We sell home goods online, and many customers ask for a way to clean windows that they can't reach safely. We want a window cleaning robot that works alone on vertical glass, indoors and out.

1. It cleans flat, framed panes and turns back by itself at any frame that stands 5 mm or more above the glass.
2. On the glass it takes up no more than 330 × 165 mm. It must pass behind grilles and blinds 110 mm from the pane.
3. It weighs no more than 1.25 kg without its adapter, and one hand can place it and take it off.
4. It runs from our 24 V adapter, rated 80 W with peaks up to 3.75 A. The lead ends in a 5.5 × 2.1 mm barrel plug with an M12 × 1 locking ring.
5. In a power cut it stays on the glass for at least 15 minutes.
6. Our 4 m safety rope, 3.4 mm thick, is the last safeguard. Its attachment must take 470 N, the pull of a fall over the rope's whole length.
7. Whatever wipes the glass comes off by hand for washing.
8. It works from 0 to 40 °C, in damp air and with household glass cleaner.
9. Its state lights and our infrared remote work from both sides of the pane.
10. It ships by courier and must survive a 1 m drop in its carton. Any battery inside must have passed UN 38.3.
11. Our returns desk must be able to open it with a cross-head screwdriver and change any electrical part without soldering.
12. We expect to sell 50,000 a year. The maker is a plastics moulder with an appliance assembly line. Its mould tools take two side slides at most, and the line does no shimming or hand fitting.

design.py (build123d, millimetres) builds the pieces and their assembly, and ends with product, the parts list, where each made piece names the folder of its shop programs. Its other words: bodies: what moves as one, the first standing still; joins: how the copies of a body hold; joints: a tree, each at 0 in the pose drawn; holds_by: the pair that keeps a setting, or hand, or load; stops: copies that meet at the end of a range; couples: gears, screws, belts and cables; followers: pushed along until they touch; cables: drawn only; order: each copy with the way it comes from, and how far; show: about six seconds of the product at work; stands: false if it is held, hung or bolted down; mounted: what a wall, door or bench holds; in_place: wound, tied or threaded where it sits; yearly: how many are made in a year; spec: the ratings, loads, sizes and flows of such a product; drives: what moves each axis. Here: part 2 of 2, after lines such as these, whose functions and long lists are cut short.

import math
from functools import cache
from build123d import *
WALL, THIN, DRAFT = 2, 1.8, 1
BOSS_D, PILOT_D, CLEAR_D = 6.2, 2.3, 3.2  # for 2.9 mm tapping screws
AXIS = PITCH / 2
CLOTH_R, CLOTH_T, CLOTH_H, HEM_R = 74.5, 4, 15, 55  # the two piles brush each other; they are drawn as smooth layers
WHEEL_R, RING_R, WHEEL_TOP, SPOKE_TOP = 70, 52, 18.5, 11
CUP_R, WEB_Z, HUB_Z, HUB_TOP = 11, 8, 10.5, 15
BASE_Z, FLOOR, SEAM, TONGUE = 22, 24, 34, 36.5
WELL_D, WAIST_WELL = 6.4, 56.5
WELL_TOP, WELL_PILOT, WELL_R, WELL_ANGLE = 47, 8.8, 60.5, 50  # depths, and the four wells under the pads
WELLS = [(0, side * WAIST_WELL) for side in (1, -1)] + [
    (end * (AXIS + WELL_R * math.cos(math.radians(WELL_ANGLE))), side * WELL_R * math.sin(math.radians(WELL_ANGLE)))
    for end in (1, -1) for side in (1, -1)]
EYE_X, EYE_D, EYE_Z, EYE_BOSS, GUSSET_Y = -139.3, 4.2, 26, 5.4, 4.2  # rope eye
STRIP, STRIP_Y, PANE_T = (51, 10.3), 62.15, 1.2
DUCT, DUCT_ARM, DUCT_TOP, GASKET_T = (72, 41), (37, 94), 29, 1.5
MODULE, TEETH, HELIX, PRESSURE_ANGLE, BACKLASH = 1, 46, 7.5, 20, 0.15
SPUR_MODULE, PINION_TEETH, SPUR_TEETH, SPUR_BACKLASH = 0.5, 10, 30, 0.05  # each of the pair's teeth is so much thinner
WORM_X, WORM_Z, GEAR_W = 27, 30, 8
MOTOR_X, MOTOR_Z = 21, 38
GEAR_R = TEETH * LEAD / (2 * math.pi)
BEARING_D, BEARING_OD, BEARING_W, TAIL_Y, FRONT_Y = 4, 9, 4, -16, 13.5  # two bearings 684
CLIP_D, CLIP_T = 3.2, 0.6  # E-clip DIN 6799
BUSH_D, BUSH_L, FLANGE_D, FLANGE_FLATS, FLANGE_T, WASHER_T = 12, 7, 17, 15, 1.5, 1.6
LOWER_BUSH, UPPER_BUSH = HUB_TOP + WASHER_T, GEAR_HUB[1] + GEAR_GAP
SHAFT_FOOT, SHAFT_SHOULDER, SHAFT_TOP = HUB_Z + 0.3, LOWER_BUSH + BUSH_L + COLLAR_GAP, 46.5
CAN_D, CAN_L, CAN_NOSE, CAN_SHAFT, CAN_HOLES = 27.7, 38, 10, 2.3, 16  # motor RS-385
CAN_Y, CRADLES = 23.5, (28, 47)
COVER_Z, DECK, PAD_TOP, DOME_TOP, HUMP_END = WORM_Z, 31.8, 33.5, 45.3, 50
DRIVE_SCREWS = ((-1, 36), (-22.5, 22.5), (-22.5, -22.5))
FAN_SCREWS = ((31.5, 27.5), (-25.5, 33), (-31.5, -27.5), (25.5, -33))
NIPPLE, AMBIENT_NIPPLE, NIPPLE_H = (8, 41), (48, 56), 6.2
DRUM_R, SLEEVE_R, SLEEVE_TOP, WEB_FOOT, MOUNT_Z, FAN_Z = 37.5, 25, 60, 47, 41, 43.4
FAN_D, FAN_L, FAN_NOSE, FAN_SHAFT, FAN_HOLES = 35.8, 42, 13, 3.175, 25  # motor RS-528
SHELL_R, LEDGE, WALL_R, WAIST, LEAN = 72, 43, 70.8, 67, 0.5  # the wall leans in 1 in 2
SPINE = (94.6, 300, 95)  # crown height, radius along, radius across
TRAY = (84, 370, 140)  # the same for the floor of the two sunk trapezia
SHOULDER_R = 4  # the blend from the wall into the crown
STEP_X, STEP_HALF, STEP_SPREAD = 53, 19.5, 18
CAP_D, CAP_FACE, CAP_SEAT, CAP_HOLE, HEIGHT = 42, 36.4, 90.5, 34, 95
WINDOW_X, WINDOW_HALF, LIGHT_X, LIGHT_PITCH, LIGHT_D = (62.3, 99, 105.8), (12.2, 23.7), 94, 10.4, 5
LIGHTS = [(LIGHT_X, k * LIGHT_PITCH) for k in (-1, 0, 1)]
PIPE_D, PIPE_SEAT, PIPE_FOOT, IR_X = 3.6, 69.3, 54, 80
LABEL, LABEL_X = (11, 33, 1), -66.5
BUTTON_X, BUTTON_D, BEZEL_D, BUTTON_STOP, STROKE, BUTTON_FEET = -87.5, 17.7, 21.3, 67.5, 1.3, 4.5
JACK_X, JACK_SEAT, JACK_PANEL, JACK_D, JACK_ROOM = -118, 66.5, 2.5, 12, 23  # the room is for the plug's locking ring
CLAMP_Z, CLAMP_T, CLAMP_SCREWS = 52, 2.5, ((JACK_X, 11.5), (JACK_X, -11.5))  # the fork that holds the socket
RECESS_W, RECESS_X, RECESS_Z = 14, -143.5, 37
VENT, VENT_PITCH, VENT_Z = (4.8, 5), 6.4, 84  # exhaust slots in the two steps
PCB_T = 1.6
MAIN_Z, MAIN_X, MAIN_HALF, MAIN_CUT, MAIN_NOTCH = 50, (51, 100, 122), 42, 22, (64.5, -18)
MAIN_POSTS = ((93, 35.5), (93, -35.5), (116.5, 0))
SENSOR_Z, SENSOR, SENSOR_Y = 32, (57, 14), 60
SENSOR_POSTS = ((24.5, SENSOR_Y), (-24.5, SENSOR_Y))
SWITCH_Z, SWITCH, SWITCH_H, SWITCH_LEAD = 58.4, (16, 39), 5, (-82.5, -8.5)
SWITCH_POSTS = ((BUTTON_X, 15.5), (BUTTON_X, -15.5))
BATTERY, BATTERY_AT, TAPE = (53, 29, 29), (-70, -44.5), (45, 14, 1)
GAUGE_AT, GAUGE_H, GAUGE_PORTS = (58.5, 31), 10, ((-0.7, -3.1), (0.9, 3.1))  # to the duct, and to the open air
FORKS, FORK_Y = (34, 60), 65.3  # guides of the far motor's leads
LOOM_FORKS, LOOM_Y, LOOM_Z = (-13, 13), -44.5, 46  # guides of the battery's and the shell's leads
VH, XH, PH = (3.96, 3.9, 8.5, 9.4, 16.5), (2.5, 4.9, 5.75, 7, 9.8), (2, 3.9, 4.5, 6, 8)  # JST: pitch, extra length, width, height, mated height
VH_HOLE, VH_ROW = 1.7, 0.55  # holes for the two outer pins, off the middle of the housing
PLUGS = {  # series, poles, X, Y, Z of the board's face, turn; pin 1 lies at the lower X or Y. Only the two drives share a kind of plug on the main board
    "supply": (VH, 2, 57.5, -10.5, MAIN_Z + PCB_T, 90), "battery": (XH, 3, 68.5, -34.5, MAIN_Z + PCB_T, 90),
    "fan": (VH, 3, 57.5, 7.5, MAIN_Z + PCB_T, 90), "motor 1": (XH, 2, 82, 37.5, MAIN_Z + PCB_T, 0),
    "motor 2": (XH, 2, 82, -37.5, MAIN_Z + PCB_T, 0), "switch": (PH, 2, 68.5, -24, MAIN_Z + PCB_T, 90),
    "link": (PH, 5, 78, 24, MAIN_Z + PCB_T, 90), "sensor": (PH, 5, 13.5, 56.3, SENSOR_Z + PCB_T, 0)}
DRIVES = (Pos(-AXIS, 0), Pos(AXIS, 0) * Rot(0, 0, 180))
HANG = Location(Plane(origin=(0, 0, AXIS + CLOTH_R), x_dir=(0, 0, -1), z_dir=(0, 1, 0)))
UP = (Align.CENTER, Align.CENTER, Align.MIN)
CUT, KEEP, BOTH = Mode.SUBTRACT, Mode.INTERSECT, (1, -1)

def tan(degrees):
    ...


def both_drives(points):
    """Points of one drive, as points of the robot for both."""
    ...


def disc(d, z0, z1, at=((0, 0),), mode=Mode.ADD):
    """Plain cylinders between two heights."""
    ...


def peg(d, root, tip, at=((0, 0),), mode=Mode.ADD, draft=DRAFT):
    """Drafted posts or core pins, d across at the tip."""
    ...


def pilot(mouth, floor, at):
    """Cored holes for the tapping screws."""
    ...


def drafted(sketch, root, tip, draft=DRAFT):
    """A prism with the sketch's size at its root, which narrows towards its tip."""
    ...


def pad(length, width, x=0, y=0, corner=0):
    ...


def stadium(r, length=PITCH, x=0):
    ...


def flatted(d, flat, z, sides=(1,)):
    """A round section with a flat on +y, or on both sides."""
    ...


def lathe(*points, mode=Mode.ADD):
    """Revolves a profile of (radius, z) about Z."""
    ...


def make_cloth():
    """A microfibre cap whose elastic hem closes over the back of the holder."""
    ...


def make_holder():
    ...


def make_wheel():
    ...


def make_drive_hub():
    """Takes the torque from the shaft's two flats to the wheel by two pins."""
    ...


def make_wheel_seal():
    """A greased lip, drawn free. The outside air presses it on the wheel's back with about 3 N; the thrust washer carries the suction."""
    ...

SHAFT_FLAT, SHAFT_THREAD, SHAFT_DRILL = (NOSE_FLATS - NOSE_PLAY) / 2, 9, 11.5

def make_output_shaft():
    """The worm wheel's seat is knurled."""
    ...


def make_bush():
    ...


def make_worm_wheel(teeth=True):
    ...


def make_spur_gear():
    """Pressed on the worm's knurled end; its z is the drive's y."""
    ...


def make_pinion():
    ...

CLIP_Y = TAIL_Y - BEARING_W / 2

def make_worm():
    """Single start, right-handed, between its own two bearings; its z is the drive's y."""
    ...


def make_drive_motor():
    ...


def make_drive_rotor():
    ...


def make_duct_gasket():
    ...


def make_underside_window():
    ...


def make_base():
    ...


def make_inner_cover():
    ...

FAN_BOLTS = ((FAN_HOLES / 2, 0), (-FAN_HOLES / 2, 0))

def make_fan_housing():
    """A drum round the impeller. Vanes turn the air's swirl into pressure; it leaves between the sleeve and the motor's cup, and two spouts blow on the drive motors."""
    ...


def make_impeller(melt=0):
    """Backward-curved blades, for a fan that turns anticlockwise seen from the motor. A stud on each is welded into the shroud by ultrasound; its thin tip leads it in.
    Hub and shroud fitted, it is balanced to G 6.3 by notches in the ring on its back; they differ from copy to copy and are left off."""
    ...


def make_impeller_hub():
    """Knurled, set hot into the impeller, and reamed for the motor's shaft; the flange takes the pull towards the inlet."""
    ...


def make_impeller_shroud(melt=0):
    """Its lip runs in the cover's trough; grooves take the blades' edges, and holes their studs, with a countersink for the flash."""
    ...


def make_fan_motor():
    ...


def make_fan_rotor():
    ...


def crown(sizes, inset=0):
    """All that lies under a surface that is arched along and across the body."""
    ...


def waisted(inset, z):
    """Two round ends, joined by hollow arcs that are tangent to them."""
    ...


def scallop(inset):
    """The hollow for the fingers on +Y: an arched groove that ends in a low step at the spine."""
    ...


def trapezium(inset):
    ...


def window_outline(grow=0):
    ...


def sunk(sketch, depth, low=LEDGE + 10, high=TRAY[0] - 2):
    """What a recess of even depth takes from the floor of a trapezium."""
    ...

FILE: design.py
@cache
def shell_body(inset=0):
    """The shell's outside; with an inset, the room in it."""
    with BuildPart() as body:
        ledge, slant = LEDGE - inset, inset * math.hypot(1, LEAN)
        add(Solid.make_loft([waisted(slant + LEAN * (z - LEDGE), z) for z in (ledge, HEIGHT + 5)], ruled=True))
        add(crown(SPINE, inset), mode=KEEP)
        fillet(body.faces().filter_by(GeomType.REVOLUTION).edges(), SHOULDER_R - inset)
        with Locations(Rot(0, 0, 0), Rot(0, 0, 180)):
            add(scallop(inset), mode=CUT)
            sides = [(Pos(0, 0, z) * trapezium(inset - (HEIGHT - z) * tan(4))).face().outer_wire() for z in (LEDGE + 5, HEIGHT)]
            add(Solid.make_loft(sides, ruled=True) - crown(TRAY, inset), mode=CUT)
        foot = drafted(stadium(SHELL_R - inset), SEAM - bool(inset), ledge)
        add(foot if inset else foot.fillet(0.9, foot.edges().group_by(Axis.Z)[-1]))
        # Seats of the cap, the window, the label and the socket, and the rope's recess
        peg(CAP_D + 0.2 + 2 * inset, HEIGHT + 1, CAP_SEAT - inset, mode=CUT)
        add(sunk(window_outline(0.15 + inset), PANE_T + 0.9 * inset), mode=CUT)
        add(sunk(pad(LABEL[0] + 2 * inset, LABEL[1] + 2 * inset, LABEL_X, 0, 4 + inset), LABEL[2] + 0.9 * inset), mode=CUT)
        seat = JACK_SEAT - inset * JACK_PANEL / WALL
        peg(JACK_ROOM + 2 * inset, HEIGHT, seat, [(JACK_X, 0)], CUT)
        peg(JACK_ROOM - 2 * inset, LEDGE + 10, seat, [(JACK_X, 0)])
        add(drafted(stadium(RECESS_W / 2 + 0.5 + inset, 20, RECESS_X - 10), JACK_SEAT, RECESS_Z - 1.5 * inset), mode=CUT)
    return body.part


def vents():
    """Four slots through the step at +X."""
    with BuildPart() as slots:
        with BuildSketch(Plane.YZ.offset(STEP_X - 3)):
            with Locations((0, VENT_Z)):
                with GridLocations(VENT_PITCH, 0, 4, 1):
                    RectangleRounded(*VENT, 1)
        extrude(amount=8)
    return slots.part


@cache
def make_shell():
    with BuildPart() as shell:
        add(shell_body())
        add(shell_body(WALL), mode=CUT)
        # Bosses, light tubes and the button's bezel hang from the inside
        with BuildPart():
            peg(BOSS_D, HEIGHT, WELL_TOP, WELLS, draft=0.6)
            peg(BOSS_D - 0.4, HEIGHT, SWITCH_Z + PCB_T, SWITCH_POSTS, draft=0.6)
            peg(BOSS_D, HEIGHT, CLAMP_Z + CLAMP_T, CLAMP_SCREWS, draft=0.6)
            add(shell_body(WALL / 2), mode=KEEP)
        with BuildPart():
            peg(LIGHT_D + 2.6, HEIGHT, PIPE_SEAT - 4, LIGHTS)
            add(crown(TRAY, PANE_T + 0.5), mode=KEEP)
        with BuildPart():
            peg(BEZEL_D, HEIGHT, BUTTON_STOP, [(BUTTON_X, 0)], draft=0.6)
            add(crown(TRAY, -1), mode=KEEP)
        pilot(WELL_TOP, WELL_TOP + WELL_PILOT, WELLS)
        pilot(SWITCH_Z + PCB_T, SWITCH_Z + 12, SWITCH_POSTS)
        pilot(CLAMP_Z + CLAMP_T, CLAMP_Z + 10, CLAMP_SCREWS)
        # Openings
        peg(BUTTON_D + 0.3, BUTTON_STOP, BUTTON_STOP + 11, [(BUTTON_X, 0)], CUT, 0.6)
        peg(PIPE_D + 0.2, PIPE_SEAT - 4, PIPE_SEAT, LIGHTS, CUT, 0.6)
        disc(LIGHT_D + 0.2, PIPE_SEAT, PIPE_SEAT + 6, LIGHTS, CUT)
        extrude(Pos(0, 0, PIPE_SEAT) * pad(12, 12, IR_X, 0, 2), 10, mode=CUT)
        disc(CAP_HOLE, CAP_SEAT - WALL, CAP_SEAT, mode=CUT)
        extrude(Pos(JACK_X, 0) * flatted(JACK_D + 0.2, JACK_D / 2 - 0.5, JACK_SEAT - JACK_PANEL, BOTH), JACK_PANEL, mode=CUT)
        disc(EYE_D, SEAM, RECESS_Z, [(EYE_X, 0)], CUT)
        with Locations(Rot(0, 0, 0), Rot(0, 0, 180)):
            add(vents(), mode=CUT)
    return shell.part


def make_top_window():
    with BuildPart() as window:
        add(sunk(window_outline(), PANE_T))
        add(crown(TRAY), mode=KEEP)
        disc(LIGHT_D + 0.2, PIPE_SEAT, HEIGHT, LIGHTS, CUT)
    return window.part


def make_light_pipe():
    with BuildPart() as pipe:
        peg(LIGHT_D - 0.1, PIPE_SEAT, PIPE_SEAT + 3.2)
        fillet(pipe.edges().filter_by(GeomType.CIRCLE).sort_by(Axis.Z)[-1], 1.2)
        peg(PIPE_D - 2 * (PIPE_SEAT - PIPE_FOOT) * tan(0.6), PIPE_SEAT, PIPE_FOOT, draft=0.6)
    return pipe.part


HOOK_W, HOOK_T, HOOK_ROOT, HOOK_FOOT, BARB = 6, 0.8, HEIGHT - 1.5, CAP_SEAT - WALL - 2, 0.45


def make_centre_cap():
    """The barbs slope, so that they draw the cap down on a wall that is a little thick or thin."""
    hook, catch = CAP_HOLE / 2 - 0.05, CAP_SEAT - WALL
    with BuildPart() as cap:
        lathe((0, HEIGHT), (CAP_FACE / 2, HEIGHT), (CAP_D / 2 - 0.1, HEIGHT - 1), (CAP_D / 2, CAP_SEAT), (CAP_D / 2 - 1.6, CAP_SEAT),
              (CAP_D / 2 - 1.7, HOOK_ROOT), (0, HOOK_ROOT))
        with Locations((0, 0, CAP_SEAT)):
            Box(CAP_D + 2, HOOK_W + 2, HOOK_ROOT - CAP_SEAT, align=UP, mode=CUT)
        with BuildPart():
            lathe((hook - HOOK_T - 0.1, HOOK_ROOT), (hook, HOOK_ROOT), (hook, catch), (hook + BARB, catch - 0.3), (hook + BARB, catch - 0.8),
                  (hook - 0.3, HOOK_FOOT), (hook - HOOK_T + 0.05, HOOK_FOOT))
            add(drafted(pad(CAP_D, HOOK_W), HOOK_ROOT, HOOK_FOOT - 1), mode=KEEP)
    return cap.part


def make_power_button():
    """Its flange is guided by the switch board's two posts and stops under the bezel; two feet close beside the switch keep a hard push off it."""
    at, feet, flange = [(BUTTON_X, 0)], [(BUTTON_X, side * BUTTON_FEET) for side in BOTH], BUTTON_STOP - 1.2
    with BuildPart() as button:
        peg(BUTTON_D - 0.25, BUTTON_STOP, BUTTON_STOP + 12, at, draft=0.6)
        add(crown(TRAY, -1.6), mode=KEEP)
        fillet(button.faces().filter_by(GeomType.REVOLUTION).edges(), 0.6)
        with BuildSketch(Plane.XY.offset(flange)):
            with Locations(at):
                Circle(BEZEL_D / 2)
                SlotCenterToCenter(2 * SWITCH_POSTS[0][1], 10, rotation=90)
            with Locations(SWITCH_POSTS):
                Circle(BOSS_D / 2 + 0.15, mode=CUT)
        extrude(amount=BUTTON_STOP - flange)
        with BuildPart(mode=CUT):
            peg(BUTTON_D - 3.2, flange, BUTTON_STOP + 12, at)
            add(crown(TRAY), mode=KEEP)
            peg(2.8, HEIGHT - 15, flange - 2, at, CUT)
            peg(2, HEIGHT - 15, SWITCH_Z + PCB_T + STROKE, feet, CUT, 0.6)
        peg(2.8, flange + 1, SWITCH_Z + PCB_T + SWITCH_H, at)
        peg(2, flange + 1, SWITCH_Z + PCB_T + STROKE, feet, draft=0.6)
    return button.part


def make_socket_clamp():
    """A fork under the socket's flange, open where the leads leave. It seats on two bosses of the shell, and its screws crush the ribs on its jaws; they are drawn crushed, and moulded 0.2 higher."""
    seat, flange = CLAMP_Z + CLAMP_T, JACK_SEAT - JACK_PANEL - 2
    with BuildPart() as clamp:
        extrude(Pos(0, 0, CLAMP_Z) * pad(13, 30, JACK_X - 2.5, 0, 2), CLAMP_T)
        extrude(Pos(0, 0, CLAMP_Z) * stadium(5.4, 20, JACK_X + 10), CLAMP_T, mode=CUT)
        for side in BOTH:
            add(drafted(pad(7, 1.9, JACK_X, side * 6.45), seat, flange - 0.3))
        with Locations([(JACK_X + x, side * 6.45, flange - 0.5) for x in (-2, 2) for side in BOTH]):
            Box(0.8, 1, 0.5, align=UP)
        disc(CLEAR_D, CLAMP_Z, seat, CLAMP_SCREWS, CUT)
    return clamp.part


# Boards

def board(outline, holes):
    with BuildPart() as pcb:
        extrude(outline, PCB_T, dir=(0, 0, 1))
        disc(CLEAR_D, 0, PCB_T, holes, CUT)
    return pcb.part


def make_main_board():
    near, corner, far = MAIN_X
    with BuildSketch() as outline:
        Polygon((near, MAIN_NOTCH[1]), MAIN_NOTCH, (MAIN_NOTCH[0], -MAIN_HALF), (corner, -MAIN_HALF),
                (far, -MAIN_CUT), (far, MAIN_CUT), (corner, MAIN_HALF), (near, MAIN_HALF), align=None)
        fillet(outline.vertices(), 2)
    with BuildPart() as pcb:
        add(board(outline.sketch, MAIN_POSTS))
        disc(VH_HOLE, 0, PCB_T, [(x - VH_ROW, y + side * (poles - 1) * VH[0] / 2) for series, poles, x, y, *_ in PLUGS.values() if series == VH for side in BOTH], CUT)
    return pcb.part


def make_sensor_board():
    with BuildSketch() as outline:
        add(pad(*SENSOR, 0, SENSOR_Y, 1.5))
        with Locations((0, WAIST_WELL - 5)):
            SlotCenterToCenter(10, WELL_D + 4.8, rotation=90, mode=CUT)
    return board(outline.sketch, SENSOR_POSTS)


def make_switch_board():
    return board(pad(*SWITCH, BUTTON_X, 0, 2), SWITCH_POSTS)


def make_battery_tape():
    with BuildPart() as tape:
        extrude(pad(*TAPE[:2], corner=2), TAPE[2])
    return tape.part


# Bought parts

def make_battery():
    with BuildPart() as pack:
        Box(*BATTERY, align=UP)
        fillet(pack.edges().filter_by(Axis.X), BATTERY[1] / 4)
        fillet(pack.faces().filter_by(Axis.X).edges(), 1.5)
    return pack.part


def make_power_socket():
    """For a 5.5 x 2.1 barrel plug whose nut screws on to the M12 x 1 nose; z = 0 bears on the shell's inside."""
    with BuildPart() as socket:
        extrude(flatted(JACK_D, JACK_D / 2 - 0.6, 0, BOTH), 11)
        disc(15, -2, 0)
        disc(10.5, -9, -2)
        disc(10.6, 10.5, 11, mode=CUT)
        disc(6.4, 1, 11, mode=CUT)
        disc(2, 1, 9)
        with Locations((0, 3, -12), (0, -3, -12)):
            Box(0.5, 2.4, 3, align=UP)
    return socket.part


def make_switch_body():
    with BuildPart() as body:
        Box(6, 6, 3.5, align=UP)
        disc(3.6, 1.5 - STROKE, 3.5, mode=CUT)
        disc(4.6, 1.5 - STROKE, 2.5, mode=CUT)
    return body.part


def make_switch_plunger():
    with BuildPart() as plunger:
        disc(4.5, 1.5, 2.5)
        disc(3.5, 2.5, SWITCH_H)
    return plunger.part


def make_pressure_sensor():
    with BuildPart() as gauge:
        Box(7, 11, 3.7, align=UP)
        disc(3.1, 3.7, GAUGE_H, GAUGE_PORTS)
        disc(0.9, 3.7, GAUGE_H, GAUGE_PORTS, CUT)
    return gauge.part


def make_header(series, poles):
    """The housing, without the pins that go through the board."""
    pitch, extra, width, height, _ = series
    with BuildPart() as header:
        length = (poles - 1) * pitch + extra
        Box(length, width, height, align=UP)
        with Locations((0, 0, 2)):
            Box(length - 1.4, width - 1.4, height, align=UP, mode=CUT)
        with Locations((0, width / 2, 2)):
            Box(1.6, 2, height, align=UP, mode=CUT)
    return header.part


def make_plug(series, poles):
    pitch, extra, width, height, mated = series
    with BuildPart() as plug:
        length = (poles - 1) * pitch + extra
        with Locations((0, 0, 2)):
            Box(length - 1.38, width - 1.38, mated - 2, align=UP)
        with Locations((0, width / 2 - 0.6, 2)):
            Box(1.4, 1.2, mated - 2, align=UP)  # key
        with Locations((0, 0, mated - 1)):
            Box(length - 0.4, width - 1.38, 1, align=UP)
    return plug.part


def make_screw(d, length, head_d, head_h, point):
    """Pan head with a cross recess; point is the length of the tapered end."""
    with BuildPart() as screw:
        tip = 0.3 if point > 1 else d / 2 - point
        lathe((0, -length), (tip, -length), (d / 2, point - length), (d / 2, 0), (head_d / 2, 0), (head_d / 2, head_h / 2), (head_d * 0.3, head_h), (0, head_h))
        with Locations((0, 0, head_h)):
            Box(2.8, 0.7, 2.6, mode=CUT)
            Box(0.7, 2.8, 2.6, mode=CUT)
    return screw.part


def make_countersunk_screw():
    with BuildPart() as screw:
        lathe((0, -6), (1.2, -6), (1.5, -5.7), (1.5, -1.86), (3.36, 0), (0, 0))
        with BuildSketch():
            RegularPolygon(1, 6, major_radius=False)
        extrude(amount=-1.3, mode=CUT)
    return screw.part


def make_ring(bore, outside, width):
    with BuildPart() as ring:
        disc(outside, 0, width)
        disc(bore, 0, width, mode=CUT)
    return ring.part


def make_clip():
    with BuildPart() as clip:
        add(make_ring(CLIP_D, 7, CLIP_T))
        with Locations((2.5, 0)):
            Box(5, 2.7, 2, mode=CUT)
    return clip.part


def plug_place(name):
    _, _, x, y, z, turn = PLUGS[name]
    return Pos(x, y, z) * Rot(0, 0, turn)


def plugs_of(series, poles):
    return [name for name, plug in PLUGS.items() if plug[:2] == (series, poles)]


if __name__ == "__main__":
    pads = [HANG * drive for drive in DRIVES]
    worms = [place * Pos(WORM_X, 0, WORM_Z) * Rot(-90, 0, 0) for place in pads]
    motors = [place * Pos(MOTOR_X, 0, MOTOR_Z) * Rot(-90, 0, 0) for place in pads]
    bearings = [place * Pos(0, 0, y - BEARING_W / 2) for y in (TAIL_Y, FRONT_Y) for place in worms]
    flip = Rot(180, 0, 0)
    cloth, holder, wheel, hub, seal = make_cloth(), make_holder(), make_wheel(), make_drive_hub(), make_wheel_seal()
    shaft, bush, gear, worm, clip = make_output_shaft(), make_bush(), make_worm_wheel(), make_worm(), make_clip()
    motor, armature, pinion, spur, pipe = make_drive_motor(), make_drive_rotor(), make_pinion(), make_spur_gear(), make_light_pipe()
    washer, inner_ring, outer_ring = make_ring(8.4, 16, WASHER_T), make_ring(BEARING_D, 5.6, BEARING_W), make_ring(7, BEARING_OD, BEARING_W)
    screw = make_screw(2.9, 9.5, 5.5, 2.4, 2.3)
    wheel_screw, fan_screw = make_screw(3, 10, 5.6, 2.4, 0.35), make_countersunk_screw()
    kinds = ((VH, 2), (VH, 3), (XH, 2), (XH, 3), (PH, 2), (PH, 5))
    headers = [[HANG * plug_place(name) * make_header(*kind) for name in plugs_of(*kind)] for kind in kinds]
    plugs = [[HANG * plug_place(name) * make_plug(*kind) for name in plugs_of(*kind)] for kind in kinds]
    assembly = Compound(children=[
        HANG * make_base(),  # Base-1
        HANG * make_underside_window(),  # Underside window-1
        HANG * Pos(0, 0, COVER_Z - GASKET_T) * make_duct_gasket(),  # Duct gasket-1
        HANG * make_inner_cover(),  # Inner cover-1
        *[place * cloth for place in pads],  # Cloth
        *[place * holder for place in pads],  # Holder ring
        *[place * wheel for place in pads],  # Wheel
        *[place * hub for place in pads],  # Drive hub
        *[place * Pos(0, 0, WEB_Z - 0.5) * flip * wheel_screw for place in pads],  # Wheel screw
        *[place * Pos(0, 0, HUB_TOP) * washer for place in pads],  # Thrust washer
        *[place * seal for place in pads],  # Wheel seal
        *[place * shaft for place in pads],  # Output shaft
        *[place * Pos(0, 0, z) * bush for z in (LOWER_BUSH, UPPER_BUSH) for place in pads],  # Bush
        *[place * gear for place in pads],  # Worm wheel
        *[place * worm for place in worms],  # Worm
        *[place * spur for place in worms],  # Spur gear
        *[place * inner_ring for place in bearings],  # Worm bearing inner ring
        *[place * outer_ring for place in bearings],  # Worm bearing outer ring
        *[place * Pos(0, 0, CLIP_Y - CLIP_T) * clip for place in worms],  # Worm clip
        *[place * Pos(0, 0, CAN_Y) * motor for place in motors],  # Drive motor
        *[place * Pos(0, 0, CAN_Y) * armature for place in motors],  # Drive rotor
        *[place * pinion for place in motors],  # Pinion
        HANG * make_fan_housing(),  # Fan housing-1
        HANG * make_impeller(),  # Impeller-1
        HANG * make_impeller_hub(),  # Impeller hub-1
        HANG * make_impeller_shroud(),  # Impeller shroud-1
        HANG * Pos(0, 0, FAN_Z) * make_fan_motor(),  # Fan motor-1
        HANG * Pos(0, 0, FAN_Z) * make_fan_rotor(),  # Fan rotor-1
        *[HANG * Pos(x, y, MOUNT_Z + 0.04) * flip * fan_screw for x, y in FAN_BOLTS],  # Fan motor screw
        *[HANG * Pos(x, y, PAD_TOP) * screw for x, y in (*both_drives(DRIVE_SCREWS), *FAN_SCREWS)],  # Cover screw
        HANG * Pos(0, 0, MAIN_Z) * make_main_board(),  # Main board-1
        HANG * Pos(0, 0, SENSOR_Z) * make_sensor_board(),  # Sensor board-1
        HANG * Pos(0, 0, SWITCH_Z) * make_switch_board(),  # Switch board-1
        *[HANG * Pos(x, y, MAIN_Z + PCB_T) * screw for x, y in MAIN_POSTS],  # Board screw
        *[HANG * Pos(x, y, SENSOR_Z + PCB_T) * screw for x, y in SENSOR_POSTS],  # Board screw
        *[HANG * Pos(x, y, SWITCH_Z) * flip * screw for x, y in SWITCH_POSTS],  # Board screw
        HANG * Pos(*GAUGE_AT, MAIN_Z + PCB_T) * make_pressure_sensor(),  # Pressure sensor-1
        *headers[0],  # VH2 header
        *headers[1],  # VH3 header
        *headers[2],  # XH2 header
        *headers[3],  # XH3 header
        *headers[4],  # PH2 header
        *headers[5],  # PH5 header
        *plugs[0],  # VH2 plug
        *plugs[1],  # VH3 plug
        *plugs[2],  # XH2 plug
        *plugs[3],  # XH3 plug
        *plugs[4],  # PH2 plug
        *plugs[5],  # PH5 plug
        HANG * Pos(*BATTERY_AT, FLOOR) * make_battery_tape(),  # Battery tape-1
        HANG * Pos(*BATTERY_AT, FLOOR + TAPE[2]) * make_battery(),  # Battery-1
        HANG * make_shell(),  # Shell-1
        HANG * make_centre_cap(),  # Centre cap-1
        HANG * make_top_window(),  # Top window-1
        *[HANG * Pos(x, y) * pipe for x, y in LIGHTS],  # Light pipe
        HANG * make_power_button(),  # Power button-1
        HANG * Pos(BUTTON_X, 0, SWITCH_Z + PCB_T) * make_switch_body(),  # Switch body-1
        HANG * Pos(BUTTON_X, 0, SWITCH_Z + PCB_T) * make_switch_plunger(),  # Switch plunger-1
        HANG * Pos(JACK_X, 0, JACK_SEAT - JACK_PANEL) * make_power_socket(),  # Power socket-1
        HANG * make_socket_clamp(),  # Socket clamp-1
        *[HANG * Pos(x, y, CLAMP_Z) * flip * screw for x, y in CLAMP_SCREWS],  # Clamp screw
        *[HANG * Pos(x, y, WELL_TOP - WALL) * flip * screw for x, y in WELLS],  # Shell screw
    ])


# The product

def world(*point):
    return [round(v, 3) + 0 for v in (HANG * Pos(*point)).position]


def way(*direction):
    return [round(v, 4) + 0 for v in (Vector(world(*direction)) - Vector(world(0, 0, 0))).normalized()]


def cable(d, finish, corners, bend=3.3):
    """A cable on the body along straight runs, with bends of so many diameters' radius where there is room."""
    points = [Vector(p) for p in corners]
    runs = [(b - a).normalized() for a, b in zip(points, points[1:])]
    room = [(b - a).length * (0.99 if k in (0, len(runs) - 1) else 0.495) for k, (a, b) in enumerate(zip(points, points[1:]))]
    through = [(points[0], runs[0])]
    for k, corner in enumerate(points[1:-1]):
        cut = min(max(bend * d * tan(runs[k].get_angle(runs[k + 1]) / 2), bend * d), room[k], room[k + 1])
        through += [(corner - runs[k] * cut, runs[k]), (corner + runs[k + 1] * cut, runs[k + 1])]
    through.append((points[-1], runs[-1]))
    spaced = [a for a, b in zip(through, through[1:]) if a is through[0] or (a[0] - b[0]).length > 0.5 and (a[0] - points[0]).length > 0.5] + through[-1:]
    return {"d": d, "finish": finish, "through": [["body", world(*p), way(*u)] for p, u in spaced]}


def leads(d, colours, *stations):
    """Wires side by side; a station is a point on their middle line and the step from one wire to the next."""
    return [cable(d, f"{colour} plastic", [Vector(p) + Vector(step) * (k - (len(colours) - 1) / 2) for p, step in stations]) for k, colour in enumerate(colours)]


def into(name, rise):
    """The last two stations of a lead: above its plug, and in it."""
    (pitch, *_, mated), _, x, y, z, turn = PLUGS[name]
    step = (0, pitch, 0) if turn else (pitch, 0, 0)
    return ((x, y, z + mated + rise), step), ((x, y, z + mated), step)


def motor_leads(name, side):
    """From the motor's tags along the base's wall, and up to the main board beyond the shell's scallop."""
    x, y, tag = -side * (AXIS - MOTOR_X), side * (CAN_Y + CAN_L + 2.5), CAN_D / 2 - 4
    plug_x = PLUGS[name][2]
    starts = ([(x - tag + 0.3, y, MOTOR_Z), (x - tag + 6, side * (FORK_Y + 1.1), MOTOR_Z)], [(x + tag + 0.3, y, MOTOR_Z), (x + tag + 6, side * (FORK_Y - 1.1), MOTOR_Z)])
    return [cable(POWER_WIRE, f"{colour} plastic", [
        *start, (80 + k, start[1][1], MOTOR_Z), (plug_x + 11 + k, side * 51, MOTOR_Z + 7), (plug_x + 11 + k, side * 42, 58), (plug_x + 10 + k, side * 37.5, 66.6 + 0.8 * k),
        *[Vector(p) + Vector(step) * -k / 2 for p, step in into(name, 5.2 + 0.8 * k)]]) for colour, start, k in zip(("red", "black"), starts, (1, -1))]


def tube(nipple_at, z, port, *run):
    """An air tube, which is pushed over a nipple and a port of the sensor; it is drawn as a cable up to their tips."""
    x, y = GAUGE_AT[0] + port[0], GAUGE_AT[1] + port[1]
    return cable(4, "white silicone", [(*nipple_at, z + NIPPLE_H), *run, (x, y, 75), (x, y, MAIN_Z + PCB_T + GAUGE_H)])


def rope():
    """Through the eye, twice round its own standing part, and out as a short tail."""
    eye = [(-215, 0, 29), (-152, 0, 29), (-146.5, 0, EYE_Z - 1.9), (EYE_X, 0, EYE_Z - 1.9), (EYE_X, 0, 39.6), (-149, 0, 39.6)]
    knot = [(-150 - 3.8 * k / 6, 3.9 * math.sin(k * math.pi / 3), 29 + 3.9 * math.cos(k * math.pi / 3)) for k in range(1, 14)]
    return cable(3.4, "#d08a4e fabric", [*eye, *knot, (-176, 11.5, 29)], bend=0.8)


def copies(name, *numbers):
    return [f"{name}-{n}" for n in numbers or range(1, COUNTS.get(name, 1) + 1)]


def put(names, side, travel=30, **more):
    return {"put": names, "from": side, "travel": travel, **more}


def made(folder, material, finish):
    return {"folder": folder, "material": material, "finish": finish}


def bought(name, material, finish, grams, **more):
    return {"bought": name, "material": material, "finish": finish, "grams": grams, **more}


def thread(male, d, pitch, start, end):
    return {"male": male, "d": d, "pitch": pitch, "from": list(start), "to": list(end)}


HEAVY_WIRE, POWER_WIRE, SIGNAL_WIRE = 1.8, 1.3, 1  # 20, 24 and 28 AWG
BLACK, PALE, WHITE = "#1b1b1d plastic", "#d3e1ec plastic", "white plastic"
DRIVE_MOTOR = "brushed DC motor RS-385 with thermal protector, 24 V 15 W, 10400 rpm free, 8200 rpm at 17.5 mNm and 0.9 A"
FAN_MOTOR = "brushed DC motor RS-528, 16 V 20 W, 24000 rpm at 8 mNm and 1.8 A"
TACT_SWITCH = "long-travel tact switch 6 x 6 x 5, makes at 1 mm, 0.3 mm overtravel, 3.5 N, 12 V 50 mA"
PLUG_AMPS = {"VH2": 10, "VH3": 10, "XH2": 3, "XH3": 3, "PH2": 2, "PH5": 2}
PIECES = {
    "Base": made("base", "ABS", BLACK),
    "Underside window": made("underside_window", "PC", WHITE),
    "Duct gasket": made("duct_gasket", "foam", "dark grey foam"),
    "Inner cover": made("inner_cover", "ABS", BLACK),
    "Cloth": made("cloth", "fabric", "#9ab4d2 fabric"),
    "Holder ring": made("holder", "PP", BLACK),
    "Wheel": made("wheel", "ABS", BLACK),
    "Drive hub": made("drive_hub", "sintered steel", "blackened steel"),
    "Wheel seal": {**made("wheel_seal", "rubber EPDM", "black rubber"), "flexible": True},
    "Output shaft": {**made("output_shaft", "stainless steel 303", "stainless steel"),
                     "threads": [thread(False, 3, 0.5, (0, 0, SHAFT_FOOT), (0, 0, SHAFT_FOOT + SHAFT_THREAD))]},
    "Bush": made("bush", "sintered bronze", "bronze"),
    "Worm wheel": made("worm_wheel", "acetal (POM)", WHITE),
    "Worm": made("worm", "brass C360", "brass"),
    "Spur gear": made("spur_gear", "acetal (POM)", WHITE),
    "Fan housing": made("fan_housing", "ABS", BLACK),
    "Impeller": made("impeller", "PA6-GF30", "grey plastic"),
    "Impeller hub": made("impeller_hub", "brass C360", "brass"),
    "Impeller shroud": made("impeller_shroud", "PA6-GF30", "grey plastic"),
    "Main board": made("main_board", "FR4", "green plastic"),
    "Sensor board": made("sensor_board", "FR4", "green plastic"),
    "Switch board": made("switch_board", "FR4", "green plastic"),
    "Battery tape": made("battery_tape", "foam", "white foam"),
    "Shell": made("shell", "ABS", PALE),
    "Centre cap": made("centre_cap", "ABS", WHITE),
    "Top window": made("top_window", "PC", "#23262e plastic"),
    "Light pipe": made("light_pipe", "PC", "clear"),
    "Power button": made("power_button", "ABS", WHITE),
    "Socket clamp": made("socket_clamp", "ABS", BLACK),
    "Wheel screw": {"bought": "ISO7045 M3x10"},
    "Fan motor screw": {"bought": "ISO10642 M3x6"},
    "Cover screw": {"bought": "TAPPING 2.9x9.5"},
    "Shell screw": {"bought": "TAPPING 2.9x9.5"},
    "Board screw": {"bought": "TAPPING 2.9x9.5"},
    "Clamp screw": {"bought": "TAPPING 2.9x9.5"},
    "Thrust washer": {"bought": "NYLON M8"},
    "Worm bearing inner ring": {"bought": "BEARING 684"},
    "Worm bearing outer ring": {"bought": "BEARING 684"},
    "Worm clip": {"bought": "DIN6799 3.2"},
    "Drive motor": bought(DRIVE_MOTOR, "steel", "zinc steel", 48),
    "Drive rotor": bought(DRIVE_MOTOR, "steel", "steel", 22),
    "Pinion": bought("motor pinion, module 0.5, 10 teeth, 4 long, to press on a 2.3 shaft", "brass", "brass", 0.5),
    "Fan motor": bought(FAN_MOTOR, "steel", "zinc steel", 88, threads=[thread(False, 3, 0.5, (x, y, 0), (x, y, 5)) for x, y in FAN_BOLTS]),
    "Fan rotor": bought(FAN_MOTOR, "steel", "steel", 42),
    "Battery": bought("lithium-ion pack 4S 14500, 14.8 V 0.5 Ah, with protection board and thermistor", "PVC", "#1450c8 plastic", 78),
    "Power socket": bought("DC panel socket 5.5 x 2.1, M12 x 1 with two flats, 24 V 5 A", "brass", "nickel", 9),  # its thread is for the plug's ring alone
    "Switch body": bought(TACT_SWITCH, "PA6", BLACK, 0.2),
    "Switch plunger": bought(TACT_SWITCH, "PA6", BLACK, 0.1),
    "Pressure sensor": bought("differential pressure sensor XGZP6897D, 5 kPa, 3.3 V 3 mA", "PPS", BLACK, 0.6),
    **{f"{kind} header": bought(f"JST {kind[:2]} header, {kind[2]} poles, {amps} A", "PA6", WHITE, 0.4) for kind, amps in PLUG_AMPS.items()},
    **{f"{kind} plug": bought(f"JST {kind[:2]} plug, {kind[2]} poles, {amps} A", "PA6", WHITE, 0.3) for kind, amps in PLUG_AMPS.items()}}
PAD_PIECES = ("Cloth", "Holder ring", "Wheel", "Drive hub", "Wheel screw", "Thrust washer", "Output shaft", "Worm wheel")
WORM_PIECES, ROTOR_PIECES = ("Worm", "Spur gear", "Worm clip"), ("Drive rotor", "Pinion")
COUNTS = {**dict.fromkeys((*PAD_PIECES, *WORM_PIECES, *ROTOR_PIECES, "Wheel seal", "Drive motor", "Fan motor screw", "XH2 header", "XH2 plug", "PH5 header", "PH5 plug"), 2),
          "Bush": 4, "Worm bearing inner ring": 4, "Worm bearing outer ring": 4, "Cover screw": 10, "Board screw": 7, "Shell screw": 6, "Clamp screw": 2, "Light pipe": 3}
MOVING = {**{f"pad {n}": [f"{name}-{n}" for name in PAD_PIECES] for n in (1, 2)},
          **{f"worm {n}": [*[f"{name}-{n}" for name in WORM_PIECES], *copies("Worm bearing inner ring", n, n + 2)] for n in (1, 2)},
          **{f"rotor {n}": [f"{name}-{n}" for name in ROTOR_PIECES] for n in (1, 2)},
          "fan": ["Impeller-1", "Impeller hub-1", "Impeller shroud-1", "Fan rotor-1"], "button": ["Power button-1"], "plunger": ["Switch plunger-1"]}
BODY = [copy for name in PIECES for copy in copies(name) if not any(copy in moving for moving in MOVING.values())]
HEADERS = [copy for kind in PLUG_AMPS for copy in copies(f"{kind} header")]
SHELL_PLUGS = ["VH2 plug-1", "PH2 plug-1"]
TOP, UNDER = way(0, 0, 1), way(0, 0, -1)
ENDS = ((1, -1), (2, 1))  # each drive's number, and the sign of its X

# Supply rails
#   24 V 3.75 A from the adapter: Power socket, 20 AWG lead, 10 A plug, fuse F1 (5 A), diode D10 against a reversed supply; feeds both bridges and the charger
#     3.1 A with both drives at their rating, and 3.7 A at most, with both at their limit; the charger rests while they run
#   14.8 V 0.5 Ah from the Battery by its three-wire lead (plus, thermistor, minus) and fuse F2 (3 A)
#     charger U3 holds 0.2 A and 16.8 V, ends the charge and watches the thermistor, all without the controller
#   hold-up rail: 24 V through D1 or the battery through D2; feeds the fan and the converter U2 (3.3 V, 0.2 A), in a power cut too; on the battery U1 shuts U2 off only once the power switch has stopped the fan
# Drive motors 1 and 2 (0.9 A, limited to 1.22 A): bridges U4 and U5, a red and black pair each on a 3 A plug; the gyroscope tells a frame, as the standing pad slips before its drive stalls
#   The worm doesn't lock itself: a bridge brakes its standing motor, and in a power cut the two standing pads pin the body
# Fan motor (1.8 A at 16 V mean, 1.06 A from the battery at two thirds of the suction, limited to 4 A by Q4): transistor Q1, a 20 AWG pair on a 10 A plug
# Power switch: controller U1, white pair; a 2 s press stops the drives and the fan
# Underside lights and infrared receiver: U1, five-wire link; gyroscope, sounder, top lights and top receiver: on the main board
# Pressure sensor: on the main board, with silicone tubes from the duct and from the open air under the base
# Each lead's colours are listed from pin 1 on. The shell's two leads lie in folds, which let it rest beside the base while they are plugged in
ACROSS, STACKED = (0, 1.6, 0), (0, 0, 1.9)
CABLES = [
    rope(),
    *leads(HEAVY_WIRE, ("black", "red"), ((JACK_X + 0.3, 0, 53.3), (0, 6, 0)), *[((x, y, 52.3), STACKED) for x, y in (
        (-107, 0), (-105, 24), (-90, 24), (-90, -23), (-75, -23), (-75, 14), (-60, 14), (-60, -23))],
           ((-38, -23, 52.3), (1, 1, 1.6)), ((-27, LOOM_Y, LOOM_Z + 2), (1.4, 2, 0)), ((22, LOOM_Y, LOOM_Z + 2), (-1, 2, 0)), ((34, -26, 66), (-1.8, 1.8, 0)), ((42, -10.5, 74.2), (0, VH[0], 0)), *into("supply", 6.1)),
    *leads(SIGNAL_WIRE, ("white", "white"), ((*SWITCH_LEAD, SWITCH_Z), (0, 3.6, 0)), ((*SWITCH_LEAD, 54.9), (0, 3.6, 0)), ((-74, -8.5, 55.5), (0, 1.2, 1)),
           *[((x, y, 59), (0, 0, 1.2)) for x, y in ((-68, 18), (-58, 18), (-58, -20), (-48, -20), (-48, 18), (-38, 18), (-38, -24))],
           ((-24, LOOM_Y, LOOM_Z + 4.4), (1.2, 1.6, 0)), ((17, LOOM_Y, LOOM_Z + 4.4), ACROSS), ((24, -44.5, 62), ACROSS), ((52, -24, 65), (0, 2, 0)), *into("switch", 5.4)),
    *leads(POWER_WIRE, ("red", "white", "black"), *[((x, LOOM_Y, LOOM_Z), (0, 1.5, 0)) for x in (BATTERY_AT[0] + BATTERY[0] / 2, 28)], ((37, -42, 58), ACROSS),
           ((54, -34.5, 67), (0, 2.5, 0)), *into("battery", 5.6)),
    *[cable(HEAVY_WIRE, f"{colour} plastic", [(0.3, side * (FAN_D / 2 - 4), 86.6), *run, *[Vector(p) + Vector(step) * side for p, step in into("fan", 6.1)]])
      for colour, side, run in (("red", -1, ((22, -10, 86.6), (36, 3.5, 74.2))), ("black", 1, ((22, 13.9, 86.6), (36, 11.5, 74.2))))],
    *motor_leads("motor 1", 1),
    *motor_leads("motor 2", -1),
    *leads(SIGNAL_WIRE, ("white",) * 5, *into("sensor", 9)[::-1], ((20, 42, 60), (1.2, 0.8, 0)), ((40, 20, 62), (0.4, 1.1, 0)), ((64, 20, 66), (0, 1.2, 0)), *into("link", 6.4)),
    tube(NIPPLE, DECK, GAUGE_PORTS[0], (*NIPPLE, 59), (28, 27.9, 75)),
    tube(AMBIENT_NIPPLE, FLOOR, GAUGE_PORTS[1], (*AMBIENT_NIPPLE, 43), (33, 43, 57), (34, 34.1, 75))]

product = {
    "name": "Twin-pad window cleaning robot",
    "yearly": 50000,
    "pieces": PIECES,
    "bodies": {"pad 1": MOVING["pad 1"], "body": BODY, **MOVING},
    "stands": False,
    "mounted": ["Cloth-1"],
    "joins": [
        *[join for n in (1, 2) for join in (
            [f"Bush-{n}", "Base-1", "press"], [f"Bush-{n + 2}", "Inner cover-1", "press"], [f"Worm wheel-{n}", f"Output shaft-{n}", "press"],
            [f"Pinion-{n}", f"Drive rotor-{n}", "press"], [f"Spur gear-{n}", f"Worm-{n}", "press"],
            *[[ring, f"Worm-{n}", "press"] for ring in copies("Worm bearing inner ring", n, n + 2)],
            [f"Holder ring-{n}", f"Wheel-{n}", "snap"], [f"Wheel seal-{n}", "Base-1", "glue"])],
        ["Impeller hub-1", "Fan rotor-1", "press"], ["Impeller hub-1", "Impeller-1", "press"], ["Impeller shroud-1", "Impeller-1", "weld"],
        ["Duct gasket-1", "Inner cover-1", "glue"],
        ["Underside window-1", "Base-1", "glue"], ["Top window-1", "Shell-1", "glue"], ["Centre cap-1", "Shell-1", "snap"],
        ["Battery tape-1", "Base-1", "glue"], ["Battery-1", "Battery tape-1", "glue"],
        *[[pipe, "Shell-1", "glue"] for pipe in copies("Light pipe")],
        ["Switch body-1", "Switch board-1", "solder"], ["Pressure sensor-1", "Main board-1", "solder"], [HEADERS[-1], "Sensor board-1", "solder"],
        *[[header, "Main board-1", "solder"] for header in HEADERS[:-1]],
        # The plugs hold by their contacts and ribs, and pull out by hand
        *[[header.replace("header", "plug"), header, "press"] for header in HEADERS]],

    "joints": [
        {"name": "A1", "type": "hinge", "on": "pad 1", "moves": "body", "at": world(-AXIS, 0, BASE_Z), "axis": TOP},
        {"name": "A2", "type": "hinge", "on": "body", "moves": "pad 2", "at": world(AXIS, 0, BASE_Z), "axis": TOP},
        *[{"name": f"worm {n}", "type": "hinge", "on": "body", "moves": f"worm {n}", "at": world(end * (AXIS - WORM_X), 0, WORM_Z), "axis": way(0, -end, 0)} for n, end in ENDS],
        *[{"name": f"rotor {n}", "type": "hinge", "on": "body", "moves": f"rotor {n}", "at": world(end * (AXIS - MOTOR_X), 0, MOTOR_Z), "axis": way(0, -end, 0)} for n, end in ENDS],
        {"name": "fan", "type": "hinge", "on": "body", "moves": "fan", "at": world(0, 0, FAN_Z), "axis": TOP},
        # The switch's own spring lifts its plunger, and the button with it
        *[{"name": name, "type": "slide", "on": "body", "moves": name, "at": world(BUTTON_X, 0, BUTTON_STOP), "axis": UNDER, "range": [0, STROKE], "holds_by": pair}
          for name, pair in (("button", ["Power button-1", "Switch plunger-1"]), ("plunger", ["Switch plunger-1", "Switch body-1"]))]],
    "followers": [{"joint": "plunger", "between": ["Switch plunger-1", "Power button-1"], "toward": -1}],
    "stops": [{"joint": "button", "at": 0, "between": ["Power button-1", "Shell-1"]}, {"joint": "button", "at": STROKE, "between": ["Power button-1", "Switch board-1"]},
              *[{"joint": "plunger", "at": at, "between": ["Switch plunger-1", "Switch body-1"]} for at in (0, STROKE)]],
    "couples": [couple for n, end in ENDS for couple in (
        {"follows": f"worm {n}", "drive": f"A{n}", "ratio": -end * TEETH, "between": [f"Worm-{n}", f"Worm wheel-{n}"]},
        {"follows": f"rotor {n}", "drive": f"worm {n}", "ratio": -SPUR_TEETH / PINION_TEETH, "between": [f"Pinion-{n}", f"Spur gear-{n}"]})],
    # 17.5 mNm, and 24 mNm at the current limit, through 138 : 1 at an efficiency of 0.54; a pad turns at 70 rpm lightly loaded, and at 60 at its rating
    # Wiping takes 1.05 N m, seal and thrust washer included, at a cloth friction of 0.5
    # The fan's blade tips run at 80 m/s and give about 3.1 kPa at 3 L/s, of which ports and exhaust slots take 0.3
    "drives": [*[{"joint": f"A{n}", "by": [f"Drive motor-{n}", f"Drive rotor-{n}"], "rated": 1.3, "peak": 1.8, "speed": 420} for n in (1, 2)],
               {"joint": "fan", "by": ["Fan motor-1", "Fan rotor-1"], "rated": 0.008, "peak": 0.02, "speed": 144000}],
    "cables": CABLES,
    "order": [
        {"put": ["Base-1"]},
        put([*copies("Bush", 1, 2), "Underside window-1", *copies("Wheel seal")], UNDER),
        *[step for n, end in ENDS for step in (
            {"group": f"worm {n}", "steps": [
                {"put": [f"Worm-{n}"]}, put([f"Worm bearing inner ring-{n}", f"Worm bearing outer ring-{n}"], way(0, end, 0), 10), put([f"Worm clip-{n}"], way(end, 0, 0), 10),
                put([f"Worm bearing inner ring-{n + 2}", f"Worm bearing outer ring-{n + 2}"], way(0, -end, 0), 15), put([f"Spur gear-{n}"], way(0, -end, 0), 10)]},
            {"group": f"motor {n}", "steps": [{"put": [f"Drive motor-{n}", f"Drive rotor-{n}"]}, put([f"Pinion-{n}"], way(0, end, 0), 10)]},
            # One gripper holds the worm and the other the motor; they are meshed and laid in together
            {"group": f"train {n}", "steps": [{"put": [f"@worm {n}"]}, put([f"@motor {n}"], way(0, -end, 0), 10)]},
            put([f"@train {n}"], TOP, 40),
            {"group": f"gear {n}", "steps": [{"put": [f"Output shaft-{n}"]}, put([f"Worm wheel-{n}"], TOP)]},
            put([f"@gear {n}"], TOP, 45, lead=2 * math.pi * GEAR_R / tan(HELIX), at=world(end * AXIS, 0, 0)))],
        {"group": "cover", "steps": [{"put": ["Inner cover-1"]}, put([*copies("Bush", 3, 4), "Duct gasket-1"], UNDER)]},
        put(["@cover"], TOP, 40),
        put(copies("Cover screw", *range(1, 7)), TOP),
        {"group": "impeller", "steps": [{"put": ["Impeller-1"]}, put(["Impeller hub-1", "Impeller shroud-1"], UNDER)]},
        {"group": "fan", "steps": [{"put": ["Fan housing-1"]}, put(["Fan motor-1", "Fan rotor-1"], TOP, 40), put(copies("Fan motor screw"), UNDER), put(["@impeller"], UNDER)]},
        put(["@fan"], TOP, 40),
        put(copies("Cover screw", *range(7, 11)), TOP, 60),
        {"group": "sensor board", "steps": [{"put": ["Sensor board-1"]}, put(HEADERS[-1:], TOP)]},
        {"group": "main board", "steps": [{"put": ["Main board-1"]}, put([*HEADERS[:-1], "Pressure sensor-1"], TOP)]},
        put(["@sensor board"], TOP, 60),
        put(["@main board"], TOP, 45),
        put([*copies("Board screw", *range(1, 6)), "Battery tape-1"], TOP, 65),
        put(["Battery-1", *[plug for kind in PLUG_AMPS for plug in copies(f"{kind} plug") if plug not in SHELL_PLUGS]], TOP, 65),
        {"group": "switch board", "steps": [{"put": ["Switch board-1"]}, put(["Switch body-1", "Switch plunger-1"], TOP)]},
        {"group": "shell", "steps": [
            {"put": ["Shell-1"]}, put(["Power button-1", "Power socket-1"], UNDER, 45), put(["@switch board"], UNDER, 40),
            put(["Socket clamp-1"], UNDER, 40), put([*copies("Board screw", 6, 7), *copies("Clamp screw")], UNDER, 40),
            put(["Top window-1", "Centre cap-1"], TOP), put(copies("Light pipe"), TOP, 45)]},
        # The shell lies beside the base while its two leads are plugged in and pressed into their forks
        put(SHELL_PLUGS, TOP, 65),
        put(["@shell"], TOP, 60),
        put(copies("Shell screw"), UNDER, 45),
        put(copies("Thrust washer"), UNDER),
        put(copies("Drive hub"), UNDER),
        put(copies("Wheel"), UNDER),
        put(copies("Wheel screw"), UNDER),
        # The cloth's elastic hem is stretched open over the holder
        *[step for n in (1, 2) for step in (
            {"group": f"mop {n}", "steps": [{"put": [f"Holder ring-{n}"]}, {"put": [f"Cloth-{n}"], "in_place": "opened"}]}, put([f"@mop {n}"], UNDER))]],
    "show": [
        {"move": {"button": STROKE}, "seconds": 0.3},
        {"move": {"button": 0, "fan": 720}, "light": True, "seconds": 0.6},
        {"move": {"A1": 40, "A2": 240, "fan": 2520}, "seconds": 1.2},
        {"move": {"A1": -40, "A2": -240, "fan": 5400}, "seconds": 2},
        {"move": {"A1": 40, "A2": 240, "fan": 8280}, "seconds": 2},
        {"move": {"A1": 0, "A2": 0, "fan": 10080}, "seconds": 1.2}],
    # 2.8 kPa presses each pad on the glass with 32 N; the rope's eye bears a fall of the rope's whole length; a jammed pad stalls its drive
    "spec": {"size": [295, 145, 95], "grams": 1000, "volts": 24, "watts": 80,
             "loads": [{"on": "Base-1", "newtons": 470, "way": way(-1, 0, 0), "at": world(EYE_X - EYE_D / 2, 0, (EYE_Z + SEAM) / 2)},
                       {"on": "Wheel-2", "newtons": 32, "way": TOP, "at": world(AXIS + RING_R, 0, CLOTH_T)}, {"joint": "A2", "newton_metres": 1.8}],
             "flows": [{"of": "air", "bar": 0.028, "in": world(-AXIS + 29, 7.5, SPOKE_TOP - 2), "out": world(STEP_X - 0.5, VENT_PITCH / 2, VENT_Z), "bore": 3}]},
}
